Hello,

We run the laboratory courier service for a group of regional hospitals. Samples now go by road, and urgent ones arrive late. We want a battery-powered VTOL fixed-wing transport drone that takes off from one hospital's pad and lands upright at the next. We expect to need 40 a year.

It carries 2 kg in the insulated UN 3373 specimen box that we already use: 196 mm long, 150 mm wide and 109 mm high, with a pull loop. With that load it must cruise for 1.8 hours at 72 km/h, on top of one vertical take-off and landing. Cruise may draw 460 W. The supply must be 44.4 V nominal, to suit our ground equipment.

Railings stand round our pads, so the span may not exceed 3.4 m. Two people carry the aircraft, so it must stay under 20 kg ready to fly. It also has to come apart for a van with a load length of 2.4 m and go together again on site, without anyone rewiring it.

It flies all year, in rain too. In summer it waits on the pad until its surfaces reach 60 °C, and the controls must still move freely.

Our staff are not mechanics. Between flights they change the box and the batteries, without workshop tools. Before anyone touches the aircraft, one action from outside must cut the power to every motor.

The authority asks for ADS-B and position lights. We also want a camera that looks ahead along the route.

Please tell us what you propose, and where it falls short.

Regards,
Head of sample logistics

## Design

**What the flight asks for**

Cruise takes 460 W × 1.8 h = 828 Wh. Two 22.2 V, 25 Ah packs in series give 44.4 V and 1,110 Wh. That leaves 282 Wh for hovering and reserve.

My mass budget is 13.3 kg with the box empty. Adding up the materials below gives an estimate of 15.3 kg, so I size the structure for 17.3 kg with 2 kg aboard. The load cases are full rotor thrust, a 2.5 g manoeuvre, a 3 g landing on two legs, and control forces at 30 m/s.

**Hovering and cruising with separate drives**

A plain multicopter would hover all the way. At 2.7 kW the packs would last 25 minutes. Tilting rotors need fewer motors, but add a tilt mechanism that must not jam. A tail-sitter tips the samples over. I choose four fixed lift rotors and one nose propeller. The lift rotors are dead weight in cruise, but nothing has to tilt.

Four 508 mm propellers sweep 0.81 m². Ideal hover power is 170 N × 9.2 m/s = 1.56 kW, or about 2.7 kW from the packs. At 70% rotor efficiency and 4,600 rpm each shaft needs 1.16 N m. The motors give 1.2 N m continuously and 2 N m at peak, which allows 1.7 times the weight, or 73 N a rotor. The balance point, worked out below, loads the front pair 4% more, so these need 1.21 N m. Hover is therefore just over the continuous limit and must stay short.

The rotors lean 2.5° outboard. In hover each then adds 42 N × sin 2.5° × 0.56 m = 1.0 N m of yaw in the same sense as its own reaction torque, which roughly doubles yaw control.

In cruise about 390 W reaches the nose shaft. At 5,500 rpm that is 0.7 N m, against 1.2 N m rated. A 3 mm cross pin locks adapter to shaft. The 1.8 N m peak puts 225 N on each side of it, and the pin holds 6.32 kN.

**A wing that fits the railings and the van**

A 3.0 m span leaves 0.2 m a side within the limit. With chords of 268 and 184 mm the area is 0.68 m². At a maximum lift coefficient of 1.25, 17.3 kg stalls near 65 km/h. That is close to the required 72, and I return to it below.

Each wing slides off a bent 7075 tube, 20 mm across with a 2.5 mm wall, and takes its boom with it. One M5 screw keeps it on, and its plug mates as it slides home. At 2.5 g a half wing lifts 212 N, 641 mm outside the root. That is 136 N m on 537 mm³, or 253 MPa, about half the tube's yield. A glass-fibre liner keeps the aluminium off the carbon spar.

The skins are 0.55 mm ASA, vacuum-formed and routed, on foam poured between them. Laminated skins would be lighter, but 160 a year would each need laying up by hand. Formed sheet needs draft and simple halves, so pod and wings split on a plane. Strips back the pod's seams and the wings' leading edges.

**Booms, clear of everything that turns**

Booms 654 mm out leave about 350 mm between rotor tips and pod, and about 210 mm between the front rotors and the nose propeller. Each 25 × 23 mm carbon tube hangs in two clamps. A rotor's 73 N acts 505 mm from the nearer clamp, so the tube sees 37 N m on 435 mm³, or 85 MPa. The looms enter through slots between the clamps, on the neutral axis. The motor mounts, saddles and caps are milled 6061, because they need true seats.

**The box at the balance point**

The packs sit ahead of the wing and the box under it. I estimate the balance point at y = 57 mm, 23 mm ahead of the rotors' centre. The box's centre is 49 mm behind it, so 2 kg moves the balance by only 6 mm.

The box slides in from the right on a plywood floor, into a three-sided cradle, and a strap buckles on the door side. The framed opening is 226 × 120 mm, narrowed to 200 mm at the latches' ledges, which leaves the box 2 mm on each side. Frames and floors are 4 mm plywood, laser-cut. The floors' tabs locate every frame but the rearmost without a jig.

**Legs for a hard landing**

The four legs are 7075 strip, 4 mm thick, laser-cut and rolled. At 3 g on two legs each takes 255 N, 121 mm beyond the end of its flat part. On a section of 32 × 4 mm that is 360 MPa, below the yield of about 500 MPa. Printed box beams spread the load: the front one into the battery floor, the rear one up both side walls. Standing level, the nose propeller clears the ground by 52 mm. What a nose-down landing on bending front legs leaves of that has to be worked out.

**Control surfaces in the sun**

Five alike servos drive ailerons, elevators and rudder through equal 15 mm arms. An aileron, 646 mm long and 51 mm in mean chord, needs about 0.3 × 551 Pa × 0.646 × 0.051² = 0.28 N m at 30 m/s. The servo gives 0.6 N m continuously. The other surfaces are smaller.

The surfaces are hollow PA12, sintered from powder: no tools, and walls down to 0.8 mm. The process asks for holes that let the powder out. The printer's length splits each aileron in two and the tailplane in three. From 20 to 60 °C an aileron grows 1.4 mm each way from its middle lug. The lug allows 1 mm of shift, and each end has 2.5 mm free. An elevator grows 1.4 mm, within 2.4 mm of total play. The rudder grows 1.2 mm. Gaps of 0.6 mm at its ends would leave nothing to spare, so each is 1.2 mm, which gives 2.4 mm of play.

The tailplane stands on the fin, about 210 mm above the lift rotors' discs. A 32 mm carbon tube carries both.

**Power and wiring**

The arming plug closes the series link between the packs, so pulling it stops every drive. Each pack has a 150 A fuse and each motor a 60 A fuse. Motors, controllers, servos, packs, autopilot, ADS-B, lights and camera are bought. The ADS-B aerial stands in the fin, over a metre from the satellite receiver. No cable crosses a moving joint.

**Building and servicing**

Frames, floors and electronics go together first, then centre section and nose, and the two pod shells close round them. Legs, tail and wings follow. The propellers go on late and the arming plug last. The packs lift out under the canopy and the box comes out through the side door. Each has two quarter-turn latches that a coin is to open. The autopilot lifts out on its tray through the service hatch.

**Check against the request**

The model that follows doesn't yet contain the larger wing, the canopy seal, the contactor, the power board's coating and the wider latch slots demanded in this list. All five hold up its release.

- Payload of 2 kg in the given box: met in size. The hover thrust suffices by calculation, but the front motors then run just over their continuous limit; their temperature is to be tested. Before release they need either a stronger type or a permitted hover time from their maker.
- 72 km/h: missed for now, for want of a safe margin. The aircraft reaches it, but that is only 1.1 times the stall speed. The usual 1.3 would be 85 km/h. This is the main weakness. Flying faster costs range; more wing area is the lasting cure. It must grow to at least 0.68 m² × (85 / 72)² = 0.95 m², and this area, hover torque and cruise power must be worked out again with the added weight and drag.
- 1.8 h at 460 W: the energy is there, with about 4 minutes of hover above a 10% reserve. The 460 W is to be tested. This counts on new, warm packs: at 80% capacity only 60 Wh would remain after cruise, so the point at which packs are retired must be worked out.
- 44.4 V: met aboard, by 2 × 22.2 V in series. Taken out, each pack gives 22.2 V; whether your ground equipment accepts that, or needs a series lead, is a question to you.
- Span under 3.4 m: met, about 3.0 m.
- Under 20 kg: 17.3 kg by estimate as drawn, to be weighed. The larger wing and the contactor must stay within the 2.7 kg left. With the box empty it is 15% over my budget, the price of formed and printed plastic.
- Van of 2.4 m: met. The pod with its tail is 2.08 m long. A wing is 1.47 m long, and its boom 1.63 m with the propellers turned in line. The two stay joined as a cross, so I must also ask for the van's width and height. The wings' plugs mate as they slide on, so nothing is rewired.
- Controls free at 60 °C: met by calculation. Whether the thin wing skins stay smooth under sun and load is to be tested.
- Rain: missed for now, as the canopy has no seal. It must get one like the hatch's, and whether its latches can squeeze it has to be worked out. Drains and a sealed service hatch are provided. The cargo door's latches leave no room for a seal, so a rubber lip on the door covers its gap from outside and reaches 6 mm over the shell. The vent in the left side has six open slots. The nose's 36 × 8 mm inlet and four cooling slots are open forward, with the bare power board behind them, so the board must be coated. How well canopy and door keep rain out, and how much vent and nose let in, is to be tested.
- Box and batteries without workshop tools: missed for now with euro coins. The thinnest is 1.67 mm and the latches' slots are 1.6 mm, so latches with wider slots must be chosen.
- One action cuts all motors: missed for now. Pulling the arming plug does cut them all, but not safely. The plug sits 210 mm behind the nose propeller's disc and inboard of a lift rotor, so staff must wait until all propellers have stopped. A live motor can still start, so the series link also needs a contactor, switched from the left wing tip, as only that wing's plug has pins to spare. It adds weight, and how to keep it from opening in flight has to be worked out.
- ADS-B and forward camera: fitted, but the camera looks through the nose propeller's disc. If a trial shows that the blades spoil the picture, it must move clear of them.
- Position lights: met. Red and green are fitted at the wing tips. The full set also wants white astern, and a tail light would cost another lead through the tail boom. So each tip light has a white sector that shines aft. Its dome stands 7 mm out from the tip, which leaves it in view from dead astern and from its own side.
- 40 a year: the processes suit it; not costed.

design.py (build123d, millimetres) builds the pieces and their assembly, and ends with product, the parts list, where each made piece names the folder of its shop programs. Its other words: bodies: what moves as one, the first standing still; joins: how the copies of a body hold; joints: a tree, each at 0 in the pose drawn; loops: pins that close a linkage; cables: drawn only; order: each copy with the way it comes from, and how far; show: about six seconds of the product at work; yearly: how many are made in a year; spec: the ratings, loads, sizes and flows of such a product; drives: what moves each axis; tools: tool points with their payload; balances: it walks, flies, swims or balances. Part 1 of 4:

FILE: design.py
"""Lift-plus-cruise medical transport drone. x runs out along the left wing, y aft, z up."""

import math
from bisect import bisect
from functools import cache

from build123d import *


BOND = 0.1  # glue line, of a toughened methacrylate that stays elastic
SEAM = 0.08  # each formed half stands this far off its parting plane
STRIP_W, STRIP_T = 16, 0.8  # joining strips behind the seams of formed halves
GAP = 0.4  # round hatches
PLY = 4  # frames and floors
LEFT, RIGHT = 1, -1

# Pod. Rows: y, half width, belly, top, height of the widest line, fullness above and below it
POD = [
    (-462, 22, 246, 290, 268, 2, 2),
    (-456, 28, 240, 296, 268, 2, 2),
    (-440, 36, 232, 303, 267, 2, 2.1),
    (-390, 53, 213, 317, 258, 2.1, 2.4),
    (-300, 75, 191, 336, 244, 2.1, 2.8),
    (-200, 92, 172, 353, 231, 2.2, 3.2),
    (-100, 102, 158, 366, 221, 2.2, 3.5),
    (0, 106, 152, 375, 217, 2.2, 3.5),
    (80, 107, 150, 378, 215, 2.2, 3.5),
    (230, 106, 150, 360, 212, 2.2, 3.6),
    (330, 99, 150, 345, 213, 2.2, 3.5),
    (430, 81, 159, 335, 230, 2.1, 2.8),
    (500, 61, 190, 329, 254, 2.1, 2.3),
    (570, 38, 241, 323, 282, 2, 2),
    (630, 28, 259, 315, 287, 2, 2),
    (690, 25, 262, 312, 287, 2, 2),
    (780, 23, 264, 310, 287, 2, 2),
]
KEEL = 0.04  # slope of the belly from its middle, which is its draft
POD_WALL = 1.2
LAP = POD_WALL + BOND  # what is bonded inside the shell lies this deep
NOSE_Y, SHELL_FRONT, SHELL_END = POD[0][0], -390, 740
NOSE_WALL, NOSE_LAP = 2.6, 14
CANOPY_Z, CANOPY_Y, CANOPY_RAKE = 290, -58, 0.75  # its rim, the rim's rear corner, and the lean of its rear edge
SADDLE_Z, SADDLE_END = 340, 268  # where the centre section meets the shells
HATCH_RIM = ((400, 326), (590, 312))  # service hatch: y, z
HATCH_SCREWS_Y, KEY_SWITCH_Y = (409, 581), 430
SILL_OPENING = [(31.5, 418), (18, 570), (-18, 570), (-31.5, 418)]  # the autopilot lifts out through it on its tray: x, y
SEAL_W, SEAL_T, SEAL_SQUEEZE = 4, 1.5, 0.5
DOOR_Y, DOOR_Z, DOOR_R = (-14, 226), (169, 303), 14  # cargo door in the right side
DOOR_TONGUES_Y, DOOR_TONGUE_W, DOOR_TONGUE_Z, DOOR_TONGUE_X, DOOR_GRIP_Z = (46, 166), 16, (171.5, 173.8), 62, 236
DOOR_LIP, DOOR_LIP_T = (6, 4), 1  # its reach from the opening's edge: out over the shell, in over the door
CANOPY_TILT = 10  # it lies aslant in the printer
CANOPY_LATCHES_Y, DOOR_LATCH_IN, CANOPY_WAY = (-364, -19), 12, (0, -0.16, 1)
LATCH_D, LATCH_BOSS, LATCH_SLOT, LEDGE_Z = 14, (18, 5), (14.6, 6.6), (-8.5, -5.2)
CORNER_R = 9  # routed corners of the shells
VENT, VENT_SIZE = (139, 228), (62, 26)  # y, z; length, height
ARMING, ARMING_SIZE = (-273, 250), (38, 22)  # arming socket in the right side
STATIC_PORT, AIR_OUTLET = (-248, 263, 5), (345, 175, 12)  # y, z, diameter
AIR_INLET, AIR_INLET_SIZE = (0, 223.5), (36, 8)  # under the nose: x, z; width, height
DRAINS = [(11, y, 4) for y in (-254, -122, -40, 110, 280, 340)]  # at the low end of each bay: x, y, diameter
GNSS_Y, GNSS_Z, GNSS_D = 328, 347, 50
COVER_L, COVER_W, COVER_H, COVER_SCREWS = 128, 58, 8, (44, 112)  # black cover on the wing's centre
CAMERA_Y, CAMERA_SCREWS, CAMERA_LEAD = -214, (12, -176), (12, -194)
RANGEFINDER = (30, 346)
CHIN = [(-243, 5, 158, 170, 164, 2, 2), (-236, 16, 147, 182, 164, 2, 2), (-216, 25, 138, 192, 164, 2, 2), (-190, 23, 142, 190, 165, 2, 2), (-155, 14, 155, 180, 167, 2, 2), (-128, 5, 164, 174, 169, 2, 2)]

# Inside the pod
BATTERY_FRAME_Y, FRONT_FRAME_Y, REAR_FRAME_Y, TAIL_FRAME_Y = -246, -28, 236, 596  # front faces
NOSE_TRAY_Z, BATTERY_FLOOR_Z, CARGO_FLOOR_Z, SHELF_Z = 232, 196, 178, 236  # upper faces
FRAME_TOP = 330
TAB_X, TAB_W = 28, 20
PACK_W, PACK_L, PACK_H, PACK_Y, PACK_SOCKET_Y, PACK_GAP = 62, 205, 105, -135, -205, 4
POWER_PLUG, POLE_PITCH, PLUG_MOUTH, SOCKET_DEPTH, PLUG_L = (28, 14), 14, 8, 18, 14
BOX_W, BOX_L, BOX_H, BOX_Y = 150, 196, 109, 106
CARGO_FLOOR_EDGE, CRADLE_T, CRADLE_PLAY, CRADLE_MOUTH = 84, 5, 0.8, (24, 5)  # the mouth: length, flare
STRAP_W, STRAP_T, PACK_STRAPS_Y = 20, 1.2, (-172, -62)
STRAP_SLOT = (3, STRAP_W + 0.6)  # a tight strap lies on its inner edge
BOARD_W, BOARD_L, BOARD_T, BOARD_Y, BOARD_HOLES, STANDOFF_H = 100, 76, 1.6, -292, (90, 66), 10
BOARD_PLUGS = {
    "battery": (0, 29), "front left": (42, -19), "rear left": (42, 0), "front right": (-42, -19), "rear right": (-42, 0), "cruise": (0, -31),
    "servos": (43, 19), "avionics": (43, 12.5), "payload": (43, 25.5), "monitor": (-20, 17),
}
BOARD_CORNER, BATTERY_PITCH, BATTERY_HOLE = 4, 14, 5.5
TRAY_W, TRAY_L, TRAY_T, TRAY_Y, TRAY_HOLES, DAMPER_H = 38, 116, 1.5, 477, (28, 106), 12
DAMPER_D, DAMPER_THREAD, FLOOR_WASHER = 10, 4.5, (3.2, 7, 0.5)
MODULES_Y = 290

LEGS_Y, LEG_TOP, LEG_T, LEG_W, FOOT_W = (-95, 313), 147, 4, 32, 18
LEG_IN, LEG_BEND_X, LEG_R, LEG_ANGLE, LEG_STRAIGHT = 20, 68, 113, 80, 47  # inner end, start of the bend, its inner radius
LEG_BOLTS_X, LEG_BOLTS_L = (30, 57), (35, 25)
BEARER_W, BEARER_WEB, BEARER_DECK, BEARER_WELL = 30, 2.5, 1.5, 5  # the well: each way from an insert
BEARER_END_X, BEARER_HORN = 78, (95, 210)  # the front bearer's ends; the rear one's: x, z

# Wing. Rows: station, leading edge, chord, thickness, camber
WING = [(0, 0, 268, 36, 8), (1500, 0, 184, 25, 5.5)]
WING_Y, WING_Z, DIHEDRAL, INCIDENCE = -8, 350, 3.4, 1
ROOT_X, SKIN_END, TIP_X = 62, 1480, WING[-1][0]
SKIN = 0.55
# Inside the wing
SPAR_Y, SPAR_Z, SPAR_D, SPAR_BORE, SPAR_END, OUTER_SPAR_D, BUSH_L = 70, 6.5, 26, 22, 682, 18, 80
JOINER_D, JOINER_WALL, JOINER_HALF, JOINER_R, JOINER_CAP_X, JOINER_DROP = 20, 2.5, 260, 300, 46, 9.5
LINER_BORE, LINER_L = 20.3, 210
RIB_T, TIP_RIB_X, ROOT_RIB_T, ROOT_COLLAR_L, ROOT_PLATE_T, ROOT_PLATE_Y, NOSE_STRIP = 3, 1470, 9, 24, 3, (50, 198), 9
HARDPOINT_W, HARDPOINT_RIB_T = 56, 8
HINGE_SHARE, WEB_AHEAD = 0.75, 12  # hinge line as a share of the chord; the rear spar's middle ahead of it
AILERON_X, AILERON_JOINT, AILERON_HORN_X, AILERON_ROD_D, BAY_AHEAD = (830, SKIN_END), 1155, 885, 3, 5
AILERON_END_GAP = 2.5  # at each end: nylon grows in the sun, the carbon-sparred wing hardly does
TONGUE_Y, TONGUE_W, TONGUE_Z, TONGUE_L, TONGUE_PLAY, WING_SCREW_X = 180, 18, (0, 10), 26, 0.6, 47
PLUG_Y, PLUG_Z, PLUG_W, PLUG_H = 115, 7, 40, 14
PITOT_X, PITOT_Z, PITOT_AHEAD = 585, 0.5, 70  # out of the right wing's leading edge
PITOT_BODY_D, PITOT_BODY_L, PITOT_SOCKET_W = 8, 30, 16
LIGHT = (36, 5.5)
LOOM_D, LOOMS_Y, LEADS_Y, LEAD_BEND = 6, (91, 98), (109, 112, 115.5), 3.15  # front and rear rotor; light, pitot and aileron; bend radius in diameters

# Lift booms
BOOM_X, BOOM_Z, BOOM_D, ROTORS_Y, CANT = 654, 360, 25, (-480, 640), 2.5
CLAMPS_Y, CLAMP_T, CLAMP_W, CLAMP_PITCH, CLAMP_EAR, SADDLE_H, SPLIT = (40, 142), 14, 44, 36, 9, 16, 0.5
LOOM_SLOT, LOOM_SLOT_Y = (22, 10), 28  # in the outer side, on the neutral axis: length, width; each way from the middle
PYLON = [(-42, 14, -14, 14, 0, 2, 2), (-24, 15.5, -15, 21, 0, 2.2, 2), (0, 20, -16, 33, 0, 3, 2), (36, 25, -17, 40, 0, 4, 2.2), (145, 25, -17, 40, 0, 4, 2.2), (205, 19, -16, 34, 0, 3, 2), (255, 14, -14, 14, 0, 2, 2)]
NACELLE = [(-41, 9, -13, 9, 0, 2.4, 2.4), (-37, 20, -19, 13, 0, 2.8, 3), (-26, 32, -23, 16, 0, 3.2, 3.5), (0, 38, -24, 18, 0, 3.4, 3.5), (32, 34, -23, 22, 0, 3.4, 3.4), (64, 27, -20, 21.5, 0, 3, 3), (86, 18, -16, 17, 0, 2.2, 2.2), (106, 14, -14, 14, 0, 2, 2)]
SHELL_T = 1.2  # printed fairings
# Motor mount
MOUNT_T, MOUNT_END, MOUNT_KEEL_W, MOUNT_KEEL_Z, MOUNT_WINDOW, MOUNT_WINDOW_W = 7, 68, 29, -15.5, (24, 44), 26
TUBE_END, MOUNT_PIN_Y, MOUNT_CAP_Y, NACELLE_SCREWS = 43, 52, 60, (18, 37)
LIFT_MOTOR_D, LIFT_MOTOR_H, LIFT_MOTOR_PCD, PROP_PITCH_CIRCLE, LIFT_HUB_H, PROP_PLATE_D, PROP_PLATE_T = 61, 32, 25, 12, 10, 22, 2
LIFT_PROP, CRUISE_PROP = (508, 165), (432, 254)  # diameter, pitch
BLADE = [(0.04, 0.38, 7), (0.12, 0.58, 6), (0.22, 0.9, 5), (0.35, 1, 4.2), (0.5, 0.93, 3.4), (0.7, 0.72, 2.5), (0.85, 0.53, 1.8), (0.95, 0.35, 1.3), (1, 0.14, 0.8)]  # shares of radius and chord; thickness
BLADE_ANGLES = (58, -4, 102, 59)  # front left, rear left, front right, rear right
HANDS = (-1, 1, 1, -1)  # 1 turns anticlockwise seen from above

# Cruise drive, along its axis from the adapter's rear face
THRUST_Z, ADAPTER_Y, CRUISE_BLADE_ANGLE = POD[0][4], -459, 94
FIREWALL_D, FIREWALL_T, FIREWALL_BACK, CRUISE_PCD, CRUISE_SHAFT = 47, 3, -4, 30, 8
ADAPTER_D, ADAPTER_BODY, ADAPTER_FLANGE_D, PROP_SEAT, STUD_END, ADAPTER_BORE, SET_SCREW_Z = 18, 14, 24, 17, 42.5, 13.5, 7
CROSS_PIN_D, CROSS_PIN_L = 3, 16  # spring pin ISO 8752 through adapter and shaft, square to the set screw
COOLING_PCD, COOLING_SLOT = 31, (11, 6)  # in line through nose cone, firewall and the motor's base
CRUISE_HUB_H, SPINNER_D, SPINNER_BAND, SPINNER_L, SPINNER_TIP, SPINNER_THREAD, SPINNER_DRILL = 13, 20, 11, 27, 3, 12, 17
TOMMY_Z, TOMMY_D, LOCK_WASHER = 14.5, 4, (8.7, 13.5, 2.5)

# Tail
TAIL_Z, TAIL_BOOM_D, TAIL_BOOM_Y = 287, 32, (590, 1290)
TAIL_BOLT_Y, TAIL_BOLT_LEAN, TAIL_BOLT_HEAD, TAIL_BUSH_BORE, TAIL_BUSH_L = 729, 45, 20.5, 17, 20  # two screws from below draw the boom against its socket
SOCKET_Y, SOCKET_COLLAR_Y, SOCKET_D, SOCKET_BORE, SOCKET_FLANGE = 690, 718, 36, 32.1, 6
FIN = [(296, 1190, 287, 30, 0), (609, 1404, 114, 16, 0)]
FIN_TOP, FIN_RIBS, FIN_POST, FIN_POST_D = 601, (345, 440, 515), ((1248, 304), (1417, 601)), 8  # ribs and post
SLEEVE = [(1182, 17.5, 269.5, 304.5, TAIL_Z, 2, 2), (1200, 18.5, 268.5, 305.5, TAIL_Z, 2, 2), (1310, 18.5, 268.5, 305.5, TAIL_Z, 2, 2), (1400, 11.5, 269, 305, TAIL_Z, 2, 2), (1479, 2.5, 270, 304, TAIL_Z, 2, 2)]
RUDDER_HINGE, RUDDER_HORN_X = ((1419, 324), (1478, 588)), 72
AERIAL, AERIAL_D, AERIAL_L = (0, 1392, 269), 6, 60  # the transponder's, inside the fin
TAILPLANE = [(0, 1408, 155, 19, 0), (356, 1446, 102, 12.5, 0)]
TAILPLANE_TIP = [TAILPLANE[-1], (378, 1457, 86, 10.5, 0), (392, 1476, 59, 7, 0), (398, 1495, 32, 3.5, 0)]
TAILPLANE_Z, TAIL_CENTRE_X, TAIL_SCREWS_Y, TAIL_LEAD_Y = 612, 22, (1429, 1459), 1444
ELEVATOR_Y, ELEVATOR_X, ELEVATOR_HORN_X, TAIL_ROD_D = 1518, (28, 350), 168, 2
TAIL_END_GAP = 1.2  # at each end of elevators and rudder
TAIL_SPAR_AHEAD, TAIL_SPAR_D, TAIL_SPAR_HALF, TAIL_RIBS_X = 17, 8, 345, (100, 255)
TAIL_WALL, FIN_WALL = 1, 1.4

# Servo and linkage, the same at all five surfaces: x along the hinge from the pushrod, y aft from the hinge
LINK_L, ARM_R, HORN_T, HORN_X = 44, 15, 2, -4.5
SERVO_T, SERVO_Y, SERVO_X, SERVO_EARS_Y, SERVO_EAR_X = 10, (-67.5, -37.5), (-38.5, -9), (-70.7, -34.3), -15
LID_X, LID_Y, LID_Z, LID_T, LID_R = (-42, 8), (-78, -26), -7.5, 1.2, 3.6
LID_SCREWS = [(x, y) for x in (LID_X[0] + 4, LID_X[1] - 4) for y in (LID_Y[0] + 4, LID_Y[1] - 4)]
SERVO_LEAD_IN = [(SERVO_X[0] - 14, -55, 1), (SERVO_X[0], -55, 1)]
HORN_TAB = (9, 20, 1)  # from, to, top
PILOT_SMALL, PILOT_LARGE = 1.8, 2.3  # for tapping screws 2.2 and 2.9

CUT = Mode.SUBTRACT
KEEP = Mode.INTERSECT
ON_FLOOR = (Align.CENTER, Align.CENTER, Align.MIN)
HANGING = (Align.CENTER, Align.CENTER, Align.MAX)


# ---------------------------------------------------------------- shapes


def rod(a, b, d):
    a, b = Vector(a), Vector(b)
    return Solid.make_cylinder(d / 2, (b - a).length, Plane(a, z_dir=b - a))


def block(x0, x1, y0, y1, z0, z1):
    return Solid.make_box(x1 - x0, y1 - y0, z1 - z0, Plane((x0, y0, z0)))


def outline(corners, radius=0):
    """A flat face through corners (u, v) or (u, v, radius)."""
    points, bends = [Vector(c[0], c[1]) for c in corners], []
    for k, (corner, p) in enumerate(zip(corners, points)):
        r = corner[2] if len(corner) > 2 else radius
        back, on = (points[k - 1] - p).normalized(), (points[(k + 1) % len(points)] - p).normalized()
        half = math.radians(back.get_angle(on)) / 2
        reach = r / math.tan(half)
        bends.append((p + back * reach, p + (back + on).normalized() * (r / math.sin(half) - r), p + on * reach) if r else (p,))
    edges = []
    for bend, following in zip(bends, bends[1:] + bends[:1]):
        if len(bend) == 3:
            edges.append(Edge.make_three_point_arc(*bend))
        if (following[0] - bend[-1]).length > 1e-6:
            edges.append(Edge.make_line(bend[-1], following[0]))
    face = Face(Wire(edges))
    return face if face.normal_at().Z > 0 else -face


def rectangle(us, vs, grow=0):
    return [(us[0] - grow, vs[0] - grow), (us[1] + grow, vs[0] - grow), (us[1] + grow, vs[1] + grow), (us[0] - grow, vs[1] + grow)]


def centred(middle, size, grow=0):
    return rectangle(*[(m - s / 2, m + s / 2) for m, s in zip(middle, size)], grow)


def across(corners, x0=-200, x1=200, radius=0):
    """A side view (y, z) drawn across from x0 to x1."""
    return Solid.extrude(Plane.YZ.offset(x0) * outline(corners, radius), (x1 - x0, 0, 0))


def upright(corners, z0, z1, radius=0):
    """A plan view (x, y) drawn up from z0 to z1."""
    return Solid.extrude(Plane.XY.offset(z0) * outline(corners, radius), (0, 0, z1 - z0))


def eased(rows, s):
    """The row at s, on curves that pass through the given rows and never overshoot them."""
    k = min(max(bisect([r[0] for r in rows], s) - 1, 0), len(rows) - 2)
    step = rows[k + 1][0] - rows[k][0]
    t = (s - rows[k][0]) / step

    def slope(i, j):
        p, q = ((rows[n + 1][j] - rows[n][j]) / (rows[n + 1][0] - rows[n][0]) for n in (max(i - 1, 0), min(i, len(rows) - 2)))
        return step * 2 * p * q / (p + q) if p * q > 0 else 0

    return [(1 - t) ** 2 * ((1 + 2 * t) * rows[k][j] + t * slope(k, j)) + t * t * ((3 - 2 * t) * rows[k + 1][j] + (t - 1) * slope(k + 1, j)) for j in range(1, len(rows[0]))]


def hull_skin(rows, y, turn):
    half, low, high, mid, above, below = eased(rows, y)
    c, s = math.cos(math.radians(turn)), math.sin(math.radians(turn))
    power, depth = (above, high - mid) if s > 0 else (below, mid - low)
    r = (abs(c) ** power + abs(s) ** power) ** (-1 / power)
    vee = KEEL * (below - 2) * min(s, 0) ** 2 * (math.hypot(half * r * c, 10) - 10)
    return Vector(half * r * c, y, mid + depth * r * s + vee)


def hull_normal(rows, y, turn):
    return (hull_skin(rows, y + 0.5, turn) - hull_skin(rows, y - 0.5, turn)).cross(hull_skin(rows, y, turn + 0.5) - hull_skin(rows, y, turn - 0.5)).normalized()


def hull_point(rows, y, turn, inset=0):
    """The point at y that lies inset under the skin; turn is 0 at the left side and 90 on top."""
    normal = hull_normal(rows, y, turn)
    flat = Vector(normal.X, 0, normal.Z)
    return hull_skin(rows, y, turn) - flat * (inset / flat.length ** 2)


TURNS = [-135 + 10 * k for k in range(36)]


def ring(points):
    return Wire([Edge.make_spline(points, periodic=True, parameters=list(range(len(points) + 1)))])


def hull(rows, inset=0, y0=None, y1=None, step=10):
    """A smooth body along y, lofted through sections at even steps along its side."""
    y0, y1 = rows[0][0] if y0 is None else y0, rows[-1][0] if y1 is None else y1
    fine = [y0 + (y1 - y0) * k / 300 for k in range(301)]
    run = [0]
    for a, b in zip(fine, fine[1:]):
        run.append(run[-1] + math.hypot(b - a, eased(rows, b)[0] - eased(rows, a)[0]))
    count = max(round(run[-1] / step), 4)
    stations = [fine[min(bisect(run, run[-1] * k / count - 1e-6), 300)] for k in range(count + 1)]
    return Solid.make_loft([ring([hull_point(rows, y, turn, inset) for turn in TURNS]) for y in stations])


@cache
def pod(inset, y0, y1):
    return hull(POD, inset, y0, y1, 7 if y0 < -440 else 22)


def seek(value, target, a, b):
    """Where a rising function reaches the target, between a and b."""
    for _ in range(24):
        a, b = ((a + b) / 2, b) if value((a + b) / 2) < target else (a, (a + b) / 2)
    return (a + b) / 2


def pod_side(y, z, inset=0):
    """The pod's half width at that place."""
    return hull_point(POD, y, seek(lambda turn: hull_point(POD, y, turn, inset).Z, z, -90, 90), inset).X


def pod_belly(x, y, inset=0):
    return hull_point(POD, y, seek(lambda turn: hull_point(POD, y, turn, inset).X, x, -90, 0), inset).Z


def on_pod(y, turn, toward=1):
    """A place on the skin: z points out, y forward (-1) or aft (1)."""
    normal = hull_normal(POD, y, turn)
    return Plane(hull_skin(POD, y, turn), x_dir=Vector(0, toward, 0).cross(normal), z_dir=normal).location


def station(rows, x):
    """Leading edge, chord, thickness and camber of a straight-tapered panel at x."""
    a, b = rows
    return [u + (v - u) * (x - a[0]) / (b[0] - a[0]) for u, v in zip(a[1:], b[1:])]


def foil_point(row, turn, inset=0):
    """A point of a NACA four-digit section; turn runs from -1 at the lower trailing edge round the nose to 1."""
    lead, chord, thick, camber = row

    def at(t):
        u = 1 - math.cos(t * math.pi / 2)
        half = 5 * thick * (0.2969 * math.sqrt(u) - 0.126 * u - 0.3516 * u ** 2 + 0.2843 * u ** 3 - 0.1015 * u ** 4)
        return Vector(0, lead + chord * u, 5.35 * camber * u * (1 - u) * (1 - 0.55 * u) + math.copysign(half, t))

    way = (at(turn + 0.001) - at(turn - 0.001)).normalized()
    return at(turn) + Vector(0, way.Z, -way.Y) * inset


def foil_turn(row, y, side, inset=0):
    return side * seek(lambda t: foil_point(row, side * t, inset).Y, y, 0, 1)


def foil_height(row, y, side, inset=0):
    return foil_point(row, foil_turn(row, y, side, inset), inset).Z


def foil(row, x=0, inset=0, aft=None):
    """The section at x, inset under its skin and cut square at y = aft."""
    low, high = (side if aft is None else foil_turn(row, aft, side, inset) for side in (-1, 1))
    points = [foil_point(row, low + (high - low) * k / 32, inset) + Vector(x, 0, 0) for k in range(33)]
    return Wire([Edge.make_spline(points, parameters=list(range(33))), Edge.make_line(points[-1], points[0])])


def panel(rows, x0, x1, inset=0, share=None):
    """A stretch of wing, fin or tailplane, or the room inside it up to that share of its chord."""
    ends = [(station(rows, x), x) for x in (x0, x1)]
    return Solid.make_loft([foil(row, x, inset, share and row[0] + share * row[1]) for row, x in ends], True)


def wedge(x, r, chord, drop):
    """A control surface's section: a round nose about the hinge, and two flats to the trailing edge."""
    lean, spread = math.atan2(drop, chord), math.acos((r - 0.4) / math.hypot(chord, drop))
    upper, lower = (Vector(x, r * math.cos(lean + s * spread), r * math.sin(lean + s * spread)) for s in (1, -1))
    tail = [lower, Vector(x, chord, drop - 0.4), Vector(x, chord, drop + 0.4), upper]
    return Wire([Edge.make_three_point_arc(upper, (x, -r, 0), lower), *(Edge.make_line(a, b) for a, b in zip(tail, tail[1:]))])


def flap(ends, x0, x1, inset=0):
    """Part of a control surface whose two ends are (x, nose radius, chord, drop of the trailing edge)."""
    sections = []
    for x in (x0, x1):
        r, chord, drop = station(ends, x)
        share = 1 - inset / (r - 0.4)
        sections.append(wedge(x, r - inset, chord * share, drop * share))
    return Solid.make_loft(sections, True)


def bay(ends, grow):
    """What a fixed surface leaves free for its control surface."""
    sections = []
    for x, r, _, _ in ends:
        r, lip = r + grow, 0.75 * (r + grow)
        rise = math.sqrt(r * r - lip * lip)
        back = [(x, -lip, -rise), (x, -lip, -25), (x, 90, -25), (x, 90, 25), (x, -lip, 25), (x, -lip, rise)]
        sections.append(Wire([Edge.make_three_point_arc(back[-1], (x, -r, 0), back[0]), *(Edge.make_line(a, b) for a, b in zip(back, back[1:]))]))
    return Solid.make_loft(sections, True)


def handed(part, side):
    """The piece as built for the left side, or its mirror image."""
    with BuildPart() as piece:
        add(part if side == LEFT else part.mirror(Plane.YZ), clean=False)
    return piece.part


# ---------------------------------------------------------------- places


def other(place):
    """The matching place on the right side."""
    p = Plane(place)
    return Plane((-p.origin.X, p.origin.Y, p.origin.Z), x_dir=(p.x_dir.X, -p.x_dir.Y, -p.x_dir.Z), z_dir=(-p.z_dir.X, p.z_dir.Y, p.z_dir.Z)).location


def both(*places):
    return [*places, *map(other, places)]


def each(places, *within):
    return [place * inner for place in places for inner in within]


def spot(place, x=0, y=0, z=0):
    return (place * Pos(x, y, z)).position


def way(place, x=0, y=0, z=0):
    return spot(place, x, y, z) - place.position


def grid(width, length):
    return [(sx * width / 2, sy * length / 2) for sx in (1, -1) for sy in (1, -1)]


def circle_of(d, count, start=0):
    return [(d / 2 * math.cos(math.radians(start + 360 * k / count)), d / 2 * math.sin(math.radians(start + 360 * k / count))) for k in range(count)]


def hinge_point(x):
    row = station(WING, x)
    y = HINGE_SHARE * row[1]
    return Vector(x, y, (foil_height(row, y, 1) + foil_height(row, y, -1)) / 2)


def rake(z):
    """The canopy's rear edge at that height."""
    return CANOPY_Y + CANOPY_RAKE * (z - CANOPY_Z)


def hatch_rim(y):
    return station(HATCH_RIM, y)[0]


HERE = Location()
OVER = Rot(180, 0, 0)
ALONG_X, ALONG_Y = Rot(0, 90, 0), Rot(-90, 0, 0)

WING_AT = Pos(0, WING_Y, WING_Z) * Rot(0, -DIHEDRAL, 0) * Rot(-INCIDENCE, 0, 0)
SWEEP = math.degrees(math.atan2(HINGE_SHARE * (WING[0][2] - WING[1][2]), TIP_X))
WEB_IN_WING = Pos(0, hinge_point(0).Y - WEB_AHEAD, 0) * Rot(0, 0, -SWEEP - 90)
HINGE_WAY = (hinge_point(TIP_X) - hinge_point(0)).normalized()
HINGE_IN_WING = Plane(hinge_point(AILERON_X[0]) - HINGE_WAY * AILERON_X[0], x_dir=HINGE_WAY, z_dir=HINGE_WAY.cross(Vector(0, 1, 0))).location
AILERON_AT = WING_AT * HINGE_IN_WING
JOINER_APEX = spot(WING_AT, SPAR_Z * math.tan(math.radians(DIHEDRAL)), SPAR_Y, SPAR_Z)
JOINER_AT = Pos(0, JOINER_APEX.Y, JOINER_APEX.Z)
JOINER_CAP_AT = JOINER_AT * Rot(0, -DIHEDRAL, 0) * Pos(JOINER_CAP_X, 0, 0) * Rot(0, 0, 90)
WING_SCREW_AT = WING_AT * Pos(WING_SCREW_X, TONGUE_Y, TONGUE_Z[1])
COVER_AT = Pos(0, 190, 368) * Rot(-9, 0, 0)

BOOM_AT = Pos(BOOM_X, WING_Y, BOOM_Z) * Rot(0, -DIHEDRAL, 0)
BOOM_IN_WING = WING_AT.inverse() * BOOM_AT
TUBE_AT = Pos(BOOM_X, 0, BOOM_Z) * Rot(0, CANT, 0)
BOOMS = [place * Rot(0, 0, turn) for place, turn in zip(both(TUBE_AT * Pos(0, sum(ROTORS_Y) / 2, 0)), (0, 180))]
MOUNTS = both(TUBE_AT * Pos(0, ROTORS_Y[0], 0), TUBE_AT * Pos(0, ROTORS_Y[1], 0) * Rot(0, 0, 180))
MOTORS = each(MOUNTS, Pos(0, 0, -SPLIT))
ROTORS = [motor * Rot(0, 0, angle) for motor, angle in zip(MOTORS, BLADE_ANGLES)]
CLAMPS = each(both(BOOM_AT), *(Pos(0, y, 0) for y in CLAMPS_Y))
CLAMP_SIDES = (CLAMP_PITCH / 2, -CLAMP_PITCH / 2)

CRUISE_AT = Pos(0, ADAPTER_Y, THRUST_Z) * Rot(90, 0, 0)
CRUISE_ROTOR_AT = CRUISE_AT * Rot(0, 0, CRUISE_BLADE_ANGLE)

TAIL_AT = Pos(0, 0, TAIL_Z) * ALONG_Y
TAIL_BOLTS = both(Pos(0, 0, TAIL_BOLT_Y) * Rot(0, 0, -TAIL_BOLT_LEAN) * ALONG_Y)  # on the axis, with z pointing out
FIN_AT = Rot(0, -90, 0)
RUDDER_WAY = Vector(0, *RUDDER_HINGE[1]) - Vector(0, *RUDDER_HINGE[0])
RUDDER_L = RUDDER_WAY.length
RUDDER_LEFT = Plane((0, *RUDDER_HINGE[0]), x_dir=RUDDER_WAY, z_dir=(-1, 0, 0)).location  # fin and rudder are drawn with the servo on the left, and mirrored
TAILPLANE_AT = Pos(0, 0, TAILPLANE_Z)
ELEVATOR_AT = TAILPLANE_AT * Pos(0, ELEVATOR_Y, 0)

AILERON_SERVO = Pos(AILERON_HORN_X, 0, 0) * Rot(3.4, 0, 0)  # turned so that the cover lies along the skin
ELEVATOR_SERVO = Pos(ELEVATOR_HORN_X, 0, 0)
RUDDER_SERVO = Pos(RUDDER_HORN_X, 0, 0) * Rot(4, 0, 0)
CONTROLS = ("left aileron", "left elevator", "right aileron", "right elevator", "rudder")
CONTROL_SIDES = (LEFT, LEFT, RIGHT, RIGHT, RIGHT)


def at_controls(*within):
    """Those places at each of the five servos."""
    left = (AILERON_AT * AILERON_SERVO, ELEVATOR_AT * ELEVATOR_SERVO)
    return both(*each(left, *within)) + [other(place) for place in each([RUDDER_LEFT * RUDDER_SERVO], *within)]


SERVO_IN_CONTROL = Rot(0, -90, 0)  # the servo is drawn with its thickness along x and its output pointing down
CANOPY_LATCHES = [on_pod(y, 90, toward) for y, toward in zip(CANOPY_LATCHES_Y, (-1, 1))]
DOOR_LATCHES_LEFT = [on_pod(y - toward * DOOR_LATCH_IN, 7, toward) for y, toward in zip(DOOR_Y, (-1, 1))]
LATCHES = CANOPY_LATCHES + [other(place) for place in DOOR_LATCHES_LEFT]
HATCH_SCREWS = [on_pod(y, 90) for y in HATCH_SCREWS_Y]
KEY_SWITCH_AT = on_pod(KEY_SWITCH_Y, 90)
ARMING_X = round(pod_side(*ARMING)) + 2
ARMING_AT = Pos(-ARMING_X, *ARMING) * Rot(0, -90, 0)
CAMERA_AT = Pos(0, CAMERA_Y, 159) * Rot(100, 0, 0)
BACKING_Z = 177
RANGEFINDER_Z = 162
LEGS = each([Pos(0, y, LEG_TOP) for y in LEGS_Y], HERE, Rot(0, 0, 180))
BEARER_BOSS_Z = [LEG_TOP - LEG_T + length for length in LEG_BOLTS_L]
FOOT_IN_LEG = Pos(LEG_BEND_X, 0, -LEG_T - LEG_R) * Rot(0, LEG_ANGLE, 0) * Pos(LEG_STRAIGHT, 0, LEG_R + LEG_T / 2) * Rot(0, -90, 0)
PACK_SOCKET_AT = Pos(0, PACK_SOCKET_Y - PACK_Y, PACK_H) * Rot(0, 0, 90)
BOARD_AT = Pos(0, BOARD_Y, NOSE_TRAY_Z + STANDOFF_H)
TRAY_AT = Pos(0, TRAY_Y, SHELF_Z + DAMPER_H)
AUTOPILOT_AT = TRAY_AT * Pos(0, 0, TRAY_T)


# ---------------------------------------------------------------- pod

TOP_OPENING = [(SHELL_FRONT - 20, CANOPY_Z), (CANOPY_Y, CANOPY_Z, CORNER_R), (rake(SADDLE_Z), SADDLE_Z), (SADDLE_END, SADDLE_Z, CORNER_R), (SADDLE_END, 400), (SHELL_FRONT - 20, 400)]
HATCH_OPENING = [(*HATCH_RIM[0], CORNER_R), (*HATCH_RIM[1], CORNER_R), (HATCH_RIM[1][0], 400), (HATCH_RIM[0][0], 400)]
GNSS_LEAD = (11.5, GNSS_Y)


def shell_holes(side):
    """Drilled holes of a shell, as drawn for the left side: a point just outside the skin, the way in, the diameter."""
    below = [(x, y, 4.5) for x in LEG_BOLTS_X for y in LEGS_Y] + [(*CAMERA_SCREWS, 3.4), *DRAINS]
    beside = [AIR_OUTLET]
    others = [(tuple(spot(TAIL_AT * TAIL_BOLTS[0], z=27)), tuple(way(TAIL_AT * TAIL_BOLTS[0], z=-1)), 10)]
    if side == LEFT:
        below += [(*CAMERA_LEAD, 6), (*RANGEFINDER, 18)]
        beside += [STATIC_PORT]
        others += [((*GNSS_LEAD, GNSS_Z), (0, 0, -1), 7)]
    return [((x, y, pod_belly(x, y) - 3), (0, 0, 1), d) for x, y, d in below] + [((pod_side(y, z) + 3, y, z), (-1, 0, 0), d) for y, z, d in beside] + others


def shell_windows(side):
    """Routed windows of a shell: corners (y, z) and their radius."""
    if side == LEFT:
        return [(centred(VENT, VENT_SIZE), VENT_SIZE[1] / 2 - 1)]
    return [(rectangle(DOOR_Y, DOOR_Z), DOOR_R), (centred(ARMING, ARMING_SIZE), CORNER_R)]


@cache
def shell_blank():
    with BuildPart() as shell:
        add(pod(0, SHELL_FRONT - 15, SHELL_END + 15))
        add(block(SEAM, 200, SHELL_FRONT, SHELL_END, 100, 400), mode=KEEP)
        add([across(TOP_OPENING), across(HATCH_OPENING)], mode=CUT)
        add(pod(POD_WALL, SHELL_FRONT - 20, SHELL_END + 20), mode=CUT)
    return shell.part


def make_pod_shell(side):
    with BuildPart() as shell:
        add(shell_blank())
        add([across(corners, 20, radius=r) for corners, r in shell_windows(side)], mode=CUT)
        add([rod(at, Vector(at) + Vector(into) * 12, d) for at, into, d in shell_holes(side)], mode=CUT)
    return handed(shell.part, side)


STRIPS = {  # from, to, below (-1) or above (1)
    "Keel strip": (SHELL_FRONT + NOSE_LAP + 1, SOCKET_COLLAR_Y - 1, -1),
    "Spine strip": (SADDLE_END + 10, HATCH_RIM[0][0] - 9, 1),
    "Neck strip": (TAIL_FRAME_Y + PLY + 1, SOCKET_COLLAR_Y - 1, 1),
}


def make_joining_strip(y0, y1, face):
    """Warmed and bonded to the left shell with half its width standing out, as the lap for the right one."""
    far, ends = TAIL_Z + 200 * face, (SHELL_FRONT - 20, SHELL_END + 20)
    with BuildPart() as strip:
        add(across([(y0, TAIL_Z), (y1, TAIL_Z), (y1, far), (y0, far)], -STRIP_W / 2, STRIP_W / 2))
        add(pod(LAP, *ends), mode=KEEP)
        add(pod(LAP + STRIP_T, *ends), mode=CUT)
    return strip.part


def keel_relief(y0, y1):
    """Room for the keel strip under a piece that crosses it."""
    half, inset = STRIP_W / 2 + 0.3, LAP + STRIP_T + BOND
    return across([(y0, 100), (y1, 100), (y1, pod_belly(half, y1, inset)), (y0, pod_belly(half, y0, inset))], -half, half)


def latch_boss(place):
    return place * rod((0, 0, -LATCH_BOSS[1]), (0, 0, 5), LATCH_BOSS[0])


def latch_catch(place):
    """What joins a latch's ledge to the wall."""
    return place * block(-11, 11, 10, 27, LEDGE_Z[0] - 0.5, 6)


def latch_ledge(place, reach):
    """The ledge that a latch's cross bar turns under."""
    return place * upright(rectangle((-10.5, 10.5), (-8, reach)), *LEDGE_Z, 4)


def latch_slot(place):
    """Room for the boss, the slot that the cross bar passes, and the ramps that it rides up."""
    length, width = LATCH_SLOT
    ramp = [(width / 2 - 0.2, LEDGE_Z[0] + 0.8), (width / 2 + 1.4, LEDGE_Z[0] - 0.1)]
    ramps = across(ramp + [(-y, z) for y, z in ramp[::-1]], 1.2 - length / 2, length / 2 - 1.2)
    return [place * rod((0, 0, LEDGE_Z[1]), (0, 0, 5), LATCH_BOSS[0] + 1.6), place * upright(centred((0, 0), LATCH_SLOT), -12, 0, 1), place * ramps]


def cooling_slots():
    with BuildSketch() as slots:
        with PolarLocations(COOLING_PCD / 2, 4, 45):
            SlotOverall(*COOLING_SLOT, rotation=90)
    return slots.sketch


def make_nose_cone():
    end = SHELL_FRONT + NOSE_LAP
    with BuildPart() as room:
        add(pod(NOSE_WALL, ADAPTER_Y - FIREWALL_BACK, end + 5))
        add(latch_catch(CANOPY_LATCHES[0]), mode=CUT)
    with BuildPart() as cone:
        add(pod(0, NOSE_Y, SHELL_FRONT - 2 * BOND))
        add(pod(LAP, SHELL_FRONT - 5, end))  # lap inside the shells and the canopy
        add(room.part, mode=CUT)
        add(latch_ledge(CANOPY_LATCHES[0], 22))
        add(latch_slot(CANOPY_LATCHES[0]), mode=CUT)
        add(Pos(0, SHELL_FRONT - 2, 0) * Rot(90, 0, 0) * upright(centred(AIR_INLET, AIR_INLET_SIZE), 0, 50, 3.5), mode=CUT)
        with Locations(CRUISE_AT):
            with Locations((0, 0, FIREWALL_BACK + FIREWALL_T)):
                Cylinder(FIREWALL_D / 2 + BOND, 12, align=HANGING, mode=CUT)
            Cylinder(ADAPTER_D / 2 + 1, 20, mode=CUT)
            with Locations(*circle_of(CRUISE_PCD, 4)):
                Cylinder(4, 20, mode=CUT)  # round the motor screws' heads
        extrude(CRUISE_AT * cooling_slots(), 10, both=True, mode=CUT)
    return cone.part


def make_firewall():
    with BuildPart() as plate:
        with BuildSketch():
            Circle(FIREWALL_D / 2)
            Circle(6, mode=CUT)
            with Locations(*circle_of(CRUISE_PCD, 4)):
                Circle(2.25, mode=CUT)
            add(cooling_slots(), mode=CUT)
        extrude(amount=FIREWALL_T)
    return plate.part


def hatch_panel(zone, y0, y1, bosses):
    """A piece of the pod's skin inside zone, with bosses behind it."""
    with BuildPart() as room:
        add(pod(POD_WALL, y0 - 12, y1 + 12))
        add(bosses, mode=CUT)
    with BuildPart() as skin:
        add(pod(0, y0 - 8, y1 + 8))
        add(zone, mode=KEEP)
        add(room.part, mode=CUT)
    return skin.part


def make_canopy():
    front, low = SHELL_FRONT + GAP / 2, CANOPY_Z + GAP
    zone = across([(front, low), (rake(low) - GAP, low, CORNER_R), (rake(400) - GAP, 400), (front, 400)])
    with BuildPart() as canopy:
        add(hatch_panel(zone, front, rake(380), [latch_boss(place) for place in CANOPY_LATCHES]))
        with Locations(*CANOPY_LATCHES):
            Cylinder(LATCH_D / 2 + BOND, 14, mode=CUT)
    return handed(canopy.part.rotate(Axis.X, CANOPY_TILT), LEFT)


def make_canopy_sill(side):
    """An angle that stiffens the shell's open rim, and whose lip locates the canopy."""
    front, back, low = SHELL_FRONT + NOSE_LAP + 1, CANOPY_Y + 10, CANOPY_Z - 9
    with BuildPart() as sill:
        add(pod(LAP, front - 8, back + 8))
        add(block(20, 200, front, back, low, CANOPY_Z + 4), mode=KEEP)
        add(pod(LAP + 2.4, front - 12, back + 12) & block(0, 200, front - 4, back + 4, low + 2.6, 400), mode=CUT)
        add(pod(LAP + 10, front - 12, back + 12), mode=CUT)
    return handed(sill.part, side)


def make_cargo_door():
    """Two tongues pass the frame and reach under the floor, so that it stays in its opening when unlatched."""
    zone = across(rectangle(DOOR_Y, DOOR_Z, -GAP), 20, radius=DOOR_R - GAP)
    half, tip = DOOR_TONGUE_W / 2, DOOR_TONGUE_X
    tongues = [Pos(0, y, 0) * upright([(tip, 3 - half, 2), (tip + 14, -half), (120, -half), (120, half), (tip + 14, half), (tip, half - 3, 2)], *DOOR_TONGUE_Z) for y in DOOR_TONGUES_Y]
    grip = Pos(pod_side(BOX_Y, DOOR_GRIP_Z), BOX_Y, DOOR_GRIP_Z)
    with BuildPart() as door:
        add(hatch_panel(zone, *DOOR_Y, [latch_boss(place) for place in DOOR_LATCHES_LEFT] + tongues))
        add(grip * upright([(-0.7, -20), (9, -13, 5), (9, 13, 5), (-0.7, 20)], -1.5, 1.5))
        with Locations(*DOOR_LATCHES_LEFT):
            Cylinder(LATCH_D / 2 + BOND, 14, mode=CUT)
    return handed(door.part, RIGHT)


def make_door_lip():
    """Bonded round the door's face, it covers the gap and lies on the shell."""
    (y0, y1), (out, back) = DOOR_Y, DOOR_LIP
    with BuildPart() as lip:
        add(across(rectangle(DOOR_Y, DOOR_Z, out), 20, radius=DOOR_R + out))
        add(across(rectangle(DOOR_Y, DOOR_Z, -back), radius=DOOR_R - back), mode=CUT)
        add(pod(-BOND - DOOR_LIP_T, y0 - 16, y1 + 16), mode=KEEP)
        add(pod(-BOND, y0 - 20, y1 + 20), mode=CUT)
    return handed(lip.part, RIGHT)


def make_door_frame():
    y0, y1 = DOOR_Y
    with BuildPart() as room:
        add(pod(LAP + 2, y0 - 22, y1 + 22))
        add([latch_catch(place) for place in DOOR_LATCHES_LEFT], mode=CUT)
        add(across(rectangle(DOOR_Y, DOOR_Z, -4.4), radius=DOOR_R - 4.4), mode=CUT)  # a return all round the opening
    with BuildPart() as frame:
        add(pod(LAP, y0 - 16, y1 + 16))
        add(across(rectangle(DOOR_Y, DOOR_Z, 8), 20, radius=DOOR_R + 8), mode=KEEP)
        add(across(rectangle(DOOR_Y, DOOR_Z, -7), radius=DOOR_R - 7), mode=CUT)
        add([block(0, 78, y0 - 20, y1 + 20, 140, 200), block(0, 85, y0 - 20, y1 + 20, 172, 200)], mode=CUT)  # square edges on the belly, and beside the floor
        add(room.part, mode=CUT)
        add(pod(LAP + 7, y0 - 22, y1 + 22), mode=CUT)
        add([across(rectangle((y - DOOR_TONGUE_W / 2, y + DOOR_TONGUE_W / 2), DOOR_TONGUE_Z, 0.3), 20) for y in DOOR_TONGUES_Y], mode=CUT)
        for place in DOOR_LATCHES_LEFT:
            add(latch_ledge(place, 18))
            add(latch_slot(place), mode=CUT)
    return handed(frame.part, RIGHT)


def make_service_hatch():
    y0, y1 = HATCH_RIM[0][0] + GAP, HATCH_RIM[1][0] - GAP
    zone = across([(y0, hatch_rim(y0) + GAP, CORNER_R), (y1, hatch_rim(y1) + GAP, CORNER_R), (y1, 400), (y0, 400)])
    bosses = [place * rod((0, 0, -2.5), (0, 0, 5), 9) for place in HATCH_SCREWS] + [KEY_SWITCH_AT * rod((0, 0, -4), (0, 0, 5), 22)]
    with BuildPart() as hatch:
        add(hatch_panel(zone, y0, y1, bosses))
        with Locations(*each(HATCH_SCREWS, Pos(0, 0, -0.5))):
            Cylinder(3.2, 3, align=ON_FLOOR, mode=CUT)
            Cylinder(1.7, 10, mode=CUT)
        with Locations(KEY_SWITCH_AT * Pos(0, 0, -1)):
            Cylinder(8.2, 3, align=ON_FLOOR, mode=CUT)
            Cylinder(6 + BOND, 12, mode=CUT)
    return hatch.part


def sill_opening(grow=0):
    return upright([(x + math.copysign(grow, x), y + math.copysign(grow, y - TRAY_Y)) for x, y in SILL_OPENING], TAIL_Z, 400, 6 + grow)


SEAL_SEAT = POD_WALL - SEAL_SQUEEZE + SEAL_T


def make_hatch_sill():
    y0, y1 = HATCH_RIM[0][0] - 8, TAIL_FRAME_Y - 0.5
    with BuildPart() as room:
        add(pod(LAP + 2.3, y0 - 12, y1 + 12))
        add([place * rod((0, 0, -9), (0, 0, 5), 12) for place in HATCH_SCREWS], mode=CUT)
    with BuildPart() as sill:
        add(pod(LAP, y0 - 8, y1 + 8))
        add(across([(y0, hatch_rim(y0) - 7), (y1, hatch_rim(y1) - 7), (y1, 400), (y0, 400)]), mode=KEEP)
        add(room.part, mode=CUT)
        add(sill_opening(SEAL_W + BOND) - pod(SEAL_SEAT, y0, y1), mode=CUT)  # rebate for the seal
        add(sill_opening(), mode=CUT)
        with Locations(*each(HATCH_SCREWS, Pos(0, 0, -2.5))):
            Cylinder(4.8, 5, align=ON_FLOOR, mode=CUT)
            Cylinder(2, 16, mode=CUT)  # inserts M3
    return sill.part


def make_hatch_seal():
    ends = HATCH_RIM[0][0] - 8, TAIL_FRAME_Y - 0.5
    with BuildPart() as seal:
        add(sill_opening(SEAL_W))
        add(sill_opening(), mode=CUT)
        add(pod(SEAL_SEAT - SEAL_T, *ends), mode=KEEP)
        add(pod(SEAL_SEAT, *ends), mode=CUT)
    return seal.part


def let_in(middle, size, radius, depth):
    """A plug that fills a window of the left shell, with a flange behind the skin."""
    y0, y1 = middle[0] - size[0] / 2 - 15, middle[0] + size[0] / 2 + 15
    with BuildPart() as flange:
        add(across(centred(middle, size, 6), 20, radius=radius + 6))
        add(pod(LAP, y0, y1), mode=KEEP)
    with BuildPart() as plug:
        add(across(centred(middle, size, -0.2), 20, radius=radius - 0.2))
        add(pod(-0.3, y0, y1), mode=KEEP)
        add(flange.part)
        add(pod(depth, y0, y1), mode=CUT)
    return plug.part


def make_vent():
    with BuildPart() as vent:
        add(let_in(VENT, VENT_SIZE, VENT_SIZE[1] / 2 - 1, 3.2))
        with BuildSketch(Plane.YZ):
            with Locations(VENT):
                with GridLocations(8, 0, 6, 1):
                    SlotOverall(VENT_SIZE[1] - 8, 5.5, rotation=90)
        extrude(amount=150, mode=CUT)
    return vent.part


def make_arming_bezel():
    with BuildPart() as bezel:
        add(let_in(ARMING, ARMING_SIZE, CORNER_R, 6))
        add(across(centred(ARMING, POWER_PLUG, BOND), radius=2), mode=CUT)  # arming socket
    return handed(bezel.part, RIGHT)

def make_centre_section():
    """The pod's top under the wing, with both wing roots, the joiner's cradles and the sockets of plugs and tongues."""
    y0, y1 = CANOPY_Y - 5, SADDLE_END + 20
    low, end = SADDLE_Z + 2 * BOND, SADDLE_END - 2 * BOND
    crown = across([(rake(low) + GAP, low), (end, low, CORNER_R), (end, 400), (rake(400) + GAP, 400)])
    lap = across([(rake(FRAME_TOP + 7) - 5, FRAME_TOP + 7), (FRONT_FRAME_Y, FRAME_TOP), (FRONT_FRAME_Y + PLY, FRAME_TOP), (FRONT_FRAME_Y + PLY, FRAME_TOP - 14), (REAR_FRAME_Y, FRAME_TOP - 14), (REAR_FRAME_Y, FRAME_TOP), (end + 9, FRAME_TOP), (end + 9, 400), (rake(400) - 5, 400)])
    mirrored = lambda *shapes: [*shapes, *(shape.mirror(Plane.YZ) for shape in shapes)]
    in_wing = lambda *shapes: mirrored(*(WING_AT * shape for shape in shapes))
    with BuildPart() as room:
        add(pod(LAP + 1.5, y0 - 4, y1 + 4))
        add(in_wing(panel(WING, 6, ROOT_X - 2.5, 1.6, 0.9)))
        add([
            latch_catch(CANOPY_LATCHES[1]),
            block(-100, 100, FRONT_FRAME_Y + PLY - 1, FRONT_FRAME_Y + PLY + 2.5, 300, FRAME_TOP + 6),  # webs bonded to the frames
            block(-100, 100, REAR_FRAME_Y - 2.5, REAR_FRAME_Y + 1, 300, FRAME_TOP + 6),
            COVER_AT * upright(centred((0, 0), (COVER_W - 1, COVER_L - 1)), -6.5, 5, 14),
        ], mode=CUT)
        add(block(-100, 100, FRONT_FRAME_Y + PLY, REAR_FRAME_Y, 300, SADDLE_Z - 1) - pod(LAP + 5.5, y0 - 6, y1 + 6), mode=CUT)  # longerons between the webs
        add(mirrored(JOINER_CAP_AT * block(-21, 21, -15, 8, SPLIT, 40)), mode=CUT)  # cradles
        add(in_wing(
            block(ROOT_X - 9, ROOT_X + 9, PLUG_Y - PLUG_W / 2 - 2, PLUG_Y + PLUG_W / 2 + 2, -2, 40),
            block(ROOT_X - TONGUE_L - 2, ROOT_X + 9, TONGUE_Y - TONGUE_W / 2 - 3, TONGUE_Y + TONGUE_W / 2 + 3, TONGUE_Z[0] - 3, 40),
            block(ROOT_X - 2.4, ROOT_X + 30, -5, 270, -16, 40),  # root walls, which stand on the longerons
        ), mode=CUT)
    with BuildPart() as centre:
        add(pod(0, y0, y1) & crown)
        add(pod(LAP, y0 - 2, y1 + 2) & lap)
        add(in_wing(panel(WING, 3, ROOT_X + 5)))
        add(COVER_AT * upright(centred((0, 0), (COVER_W, COVER_L)), -12, 0, 14))
        add(in_wing(block(ROOT_X, ROOT_X + 30, -20, 280, -11.6, 50)), mode=CUT)  # root faces
        add(room.part, mode=CUT)
        add(latch_ledge(CANOPY_LATCHES[1], 26))
        add(latch_slot(CANOPY_LATCHES[1]), mode=CUT)
        with Locations(COVER_AT):
            Box(COVER_W - 22, COVER_L - 30, 30, mode=CUT)  # reaches the wing plugs
            with Locations(*grid(*COVER_SCREWS)):
                Cylinder(2, 16, mode=CUT)  # inserts M3
        with BuildSketch(*both(JOINER_CAP_AT * Pos(0, -12, -JOINER_DROP / 2) * ALONG_Y)):
            SlotCenterToCenter(JOINER_DROP, JOINER_D + 2 * BOND, rotation=90)  # the joiner is threaded in along its right leg
        extrude(amount=24, both=True, mode=CUT)
        with Locations(*each(both(JOINER_CAP_AT), *(Pos(x, 0, 0) for x in JOINER_CAP_SIDES))):
            Cylinder(2.5, 22, mode=CUT)  # inserts M4
        add(in_wing(
            across(centred((PLUG_Y, PLUG_Z), (PLUG_W, PLUG_H), BOND), ROOT_X - 22, ROOT_X + 1, 3),
            block(ROOT_X - TONGUE_L - 6, ROOT_X + 1, TONGUE_Y - TONGUE_W / 2 - TONGUE_PLAY, TONGUE_Y + TONGUE_W / 2 + TONGUE_PLAY, TONGUE_Z[0] - TONGUE_PLAY, TONGUE_Z[1]),
        ), mode=CUT)
        with Locations(*both(WING_SCREW_AT * Pos(0, 0, 4))):
            Cylinder(3, 10, mode=CUT)
            Cylinder(5.4, 12, align=ON_FLOOR, mode=CUT)
    return centre.part


def make_centre_cover():
    with BuildPart() as cover:
        with BuildSketch():
            RectangleRounded(COVER_W, COVER_L, 14)
        extrude(amount=COVER_H)
        fillet(cover.edges().group_by(Axis.Z)[-1], COVER_H - 2)
        with BuildSketch():
            RectangleRounded(COVER_W - 8, COVER_L - 8, 10)
            with Locations(*grid(*COVER_SCREWS)):
                Circle(6, mode=CUT)
        extrude(amount=COVER_H - 1.6, mode=CUT)
        with Locations(*[(x, y, COVER_H) for x, y in grid(*COVER_SCREWS)]):
            CounterBoreHole(1.7, 3.2, COVER_H - 3)
    return cover.part


def make_gnss_base():
    with BuildPart() as base:
        with Locations((0, GNSS_Y, GNSS_Z + 2)):
            Cylinder(GNSS_D / 2 - 3, 16, align=HANGING)
            Cylinder(GNSS_D / 2 - 10, 40, mode=CUT)
        add(pod(-BOND, GNSS_Y - 40, GNSS_Y + 40), mode=CUT)
    return base.part


def make_camera_fairing():
    with BuildPart() as room:
        add(hull(CHIN, 1.4, CHIN[0][0] + 5, CHIN[-1][0] - 14))
        add([rod((x, CAMERA_SCREWS[1], 130), (x, CAMERA_SCREWS[1], 200), 7.5) for x in (CAMERA_SCREWS[0], -CAMERA_SCREWS[0])], mode=CUT)
        add(CAMERA_AT * rod((0, 0, 14), (0, 0, 40), 18), mode=CUT)
    with BuildPart() as fairing:
        add(hull(CHIN, step=7))
        add(room.part, mode=CUT)
        add(pod(-BOND, CHIN[0][0] - 15, CHIN[-1][0] + 15), mode=CUT)
        add(CAMERA_AT * rod((0, 0, 10), (0, 0, 40), 14 + 2 * BOND), mode=CUT)
        with Locations(*both(Pos(*CAMERA_SCREWS, BACKING_Z))):
            Cylinder(PILOT_LARGE / 2, 19, align=HANGING, mode=CUT)
    return fairing.part


def make_camera_backing():
    with BuildPart() as plate:
        add(upright(centred((0, CAMERA_SCREWS[1]), (36, 18)), 150, BACKING_Z, 4))
        add(pod(LAP, CAMERA_SCREWS[1] - 30, CAMERA_SCREWS[1] + 30), mode=KEEP)
        add(keel_relief(CAMERA_SCREWS[1] - 10, CAMERA_SCREWS[1] + 10), mode=CUT)
        with Locations(*both(Pos(*CAMERA_SCREWS, BACKING_Z))):
            Cylinder(1.7, 40, mode=CUT)
    return plate.part


# ---------------------------------------------------------------- frames and floors: plywood


def frame_outline(y, top=400):
    """What fits inside the shells at both faces of a frame, in the frame's own x and z."""
    pairs = [[hull_point(POD, face, turn, LAP) for face in (y, y + PLY)] for turn in TURNS]
    mid = Vector(0, eased(POD, y)[3])
    points = [min((Vector(p.X, p.Z) for p in pair), key=lambda p: (p - mid).length) for pair in pairs]
    with BuildSketch() as sketch:
        add(Face(ring(points)))
        with Locations((0, top)):
            Rectangle(300, 200, align=(Align.CENTER, Align.MIN), mode=CUT)
        relief = keel_relief(y, y + PLY).bounding_box()
        with Locations((0, relief.max.Z)):
            Rectangle(relief.size.X, 20, align=(Align.CENTER, Align.MAX), mode=CUT)
    return sketch.sketch


def make_frame(y, top, floors, windows):
    """windows: (middle, size), with round corners."""
    with BuildPart() as frame:
        with BuildSketch():
            add(frame_outline(y, top))
            with Locations(*[(x, z - PLY / 2) for z in floors for x in (TAB_X, -TAB_X)]):
                Rectangle(TAB_W + 2 * BOND, PLY + 2 * BOND, mode=CUT)
            for middle, size in windows:
                add(outline(centred(middle, size), min(min(size) / 2 - 0.5, 12)), mode=CUT)
        extrude(amount=PLY)
    return frame.part


def make_battery_frame():
    return make_frame(BATTERY_FRAME_Y, 264, (NOSE_TRAY_Z, BATTERY_FLOOR_Z), [((0, 212), (90, 18)), ((0, 270), (96, 60)), ((70, 244), (14, 24))])


def make_front_frame():
    return make_frame(FRONT_FRAME_Y, FRAME_TOP, (BATTERY_FLOOR_Z, CARGO_FLOOR_Z), [((0, 257), (100, 102)), ((70, 299), (16, 16)), ((-70, 299), (16, 16)), ((84, 250), (16, 28)), ((0, 165), (24, 10))])


def make_rear_frame():
    return make_frame(REAR_FRAME_Y, FRAME_TOP, (CARGO_FLOOR_Z, SHELF_Z), [((0, 277), (110, 62)), ((0, 205), (140, 34)), ((80, 255), (18, 28)), ((0, 163), (24, 10))])


def make_tail_frame():
    with BuildPart() as frame:
        with BuildSketch():
            add(frame_outline(TAIL_FRAME_Y))
            with Locations((0, TAIL_Z)):
                Circle(TAIL_BOOM_D / 2 + BOND, mode=CUT)
        extrude(amount=PLY)
    return frame.part


def floor_outline(y0, y1, z, tabs, widest=200):
    """A floor between the shells, with tabs at its front (-1) and rear (1) edge."""
    stations = [y0 + (y1 - y0) * k / 8 for k in range(9)]
    side = [Vector(min(pod_side(y, z - depth, LAP + BOND) for depth in (0, PLY)), y) for y in stations]
    far = [Vector(-min(p.X, widest), p.Y) for p in side]
    edges = [Edge.make_spline(side), Edge.make_line(side[-1], far[-1]), Edge.make_spline(far[::-1]), Edge.make_line(far[0], side[0])]
    with BuildSketch() as sketch:
        add(Face(Wire(edges)))
        with Locations(*[(x, y1 if end > 0 else y0) for end in tabs for x in (TAB_X, -TAB_X)]):
            Rectangle(TAB_W, 2 * PLY)
    return sketch.sketch


def make_nose_tray():
    with BuildPart() as tray:
        with BuildSketch():
            add(floor_outline(SHELL_FRONT + NOSE_LAP + BOND, BATTERY_FRAME_Y, NOSE_TRAY_Z, [1]))
            with Locations((0, BOARD_Y)):
                RectangleRounded(BOARD_W - 30, BOARD_L - 24, 10, mode=CUT)
                with Locations(*grid(*BOARD_HOLES)):
                    Circle(1.7, mode=CUT)
        extrude(amount=-PLY)
    return tray.part


def make_battery_floor():
    with BuildPart() as floor:
        with BuildSketch():
            add(floor_outline(BATTERY_FRAME_Y + PLY, FRONT_FRAME_Y, BATTERY_FLOOR_Z, [-1, 1]))
            with Locations(*[(side * (PACK_W + (PACK_GAP + STRAP_SLOT[0]) / 2), y) for side in (LEFT, RIGHT) for y in PACK_STRAPS_Y]):
                Rectangle(*STRAP_SLOT, mode=CUT)
            with Locations((0, CAMERA_SCREWS[1] - 10), (0, -62)):
                RectangleRounded(60, 44, 12, mode=CUT)
        extrude(amount=-PLY)
    return floor.part


def make_cargo_floor():
    with BuildPart() as floor:
        with BuildSketch():
            add(floor_outline(FRONT_FRAME_Y + PLY, REAR_FRAME_Y, CARGO_FLOOR_Z, [-1, 1], CARGO_FLOOR_EDGE))
            with Locations((0, BOX_Y)):
                with GridLocations(BOX_W + STRAP_SLOT[0], 0, 2, 1):
                    Rectangle(*STRAP_SLOT, mode=CUT)
                with GridLocations(70, 100, 2, 2):
                    RectangleRounded(44, 68, 12, mode=CUT)
        extrude(amount=-PLY)
    return floor.part
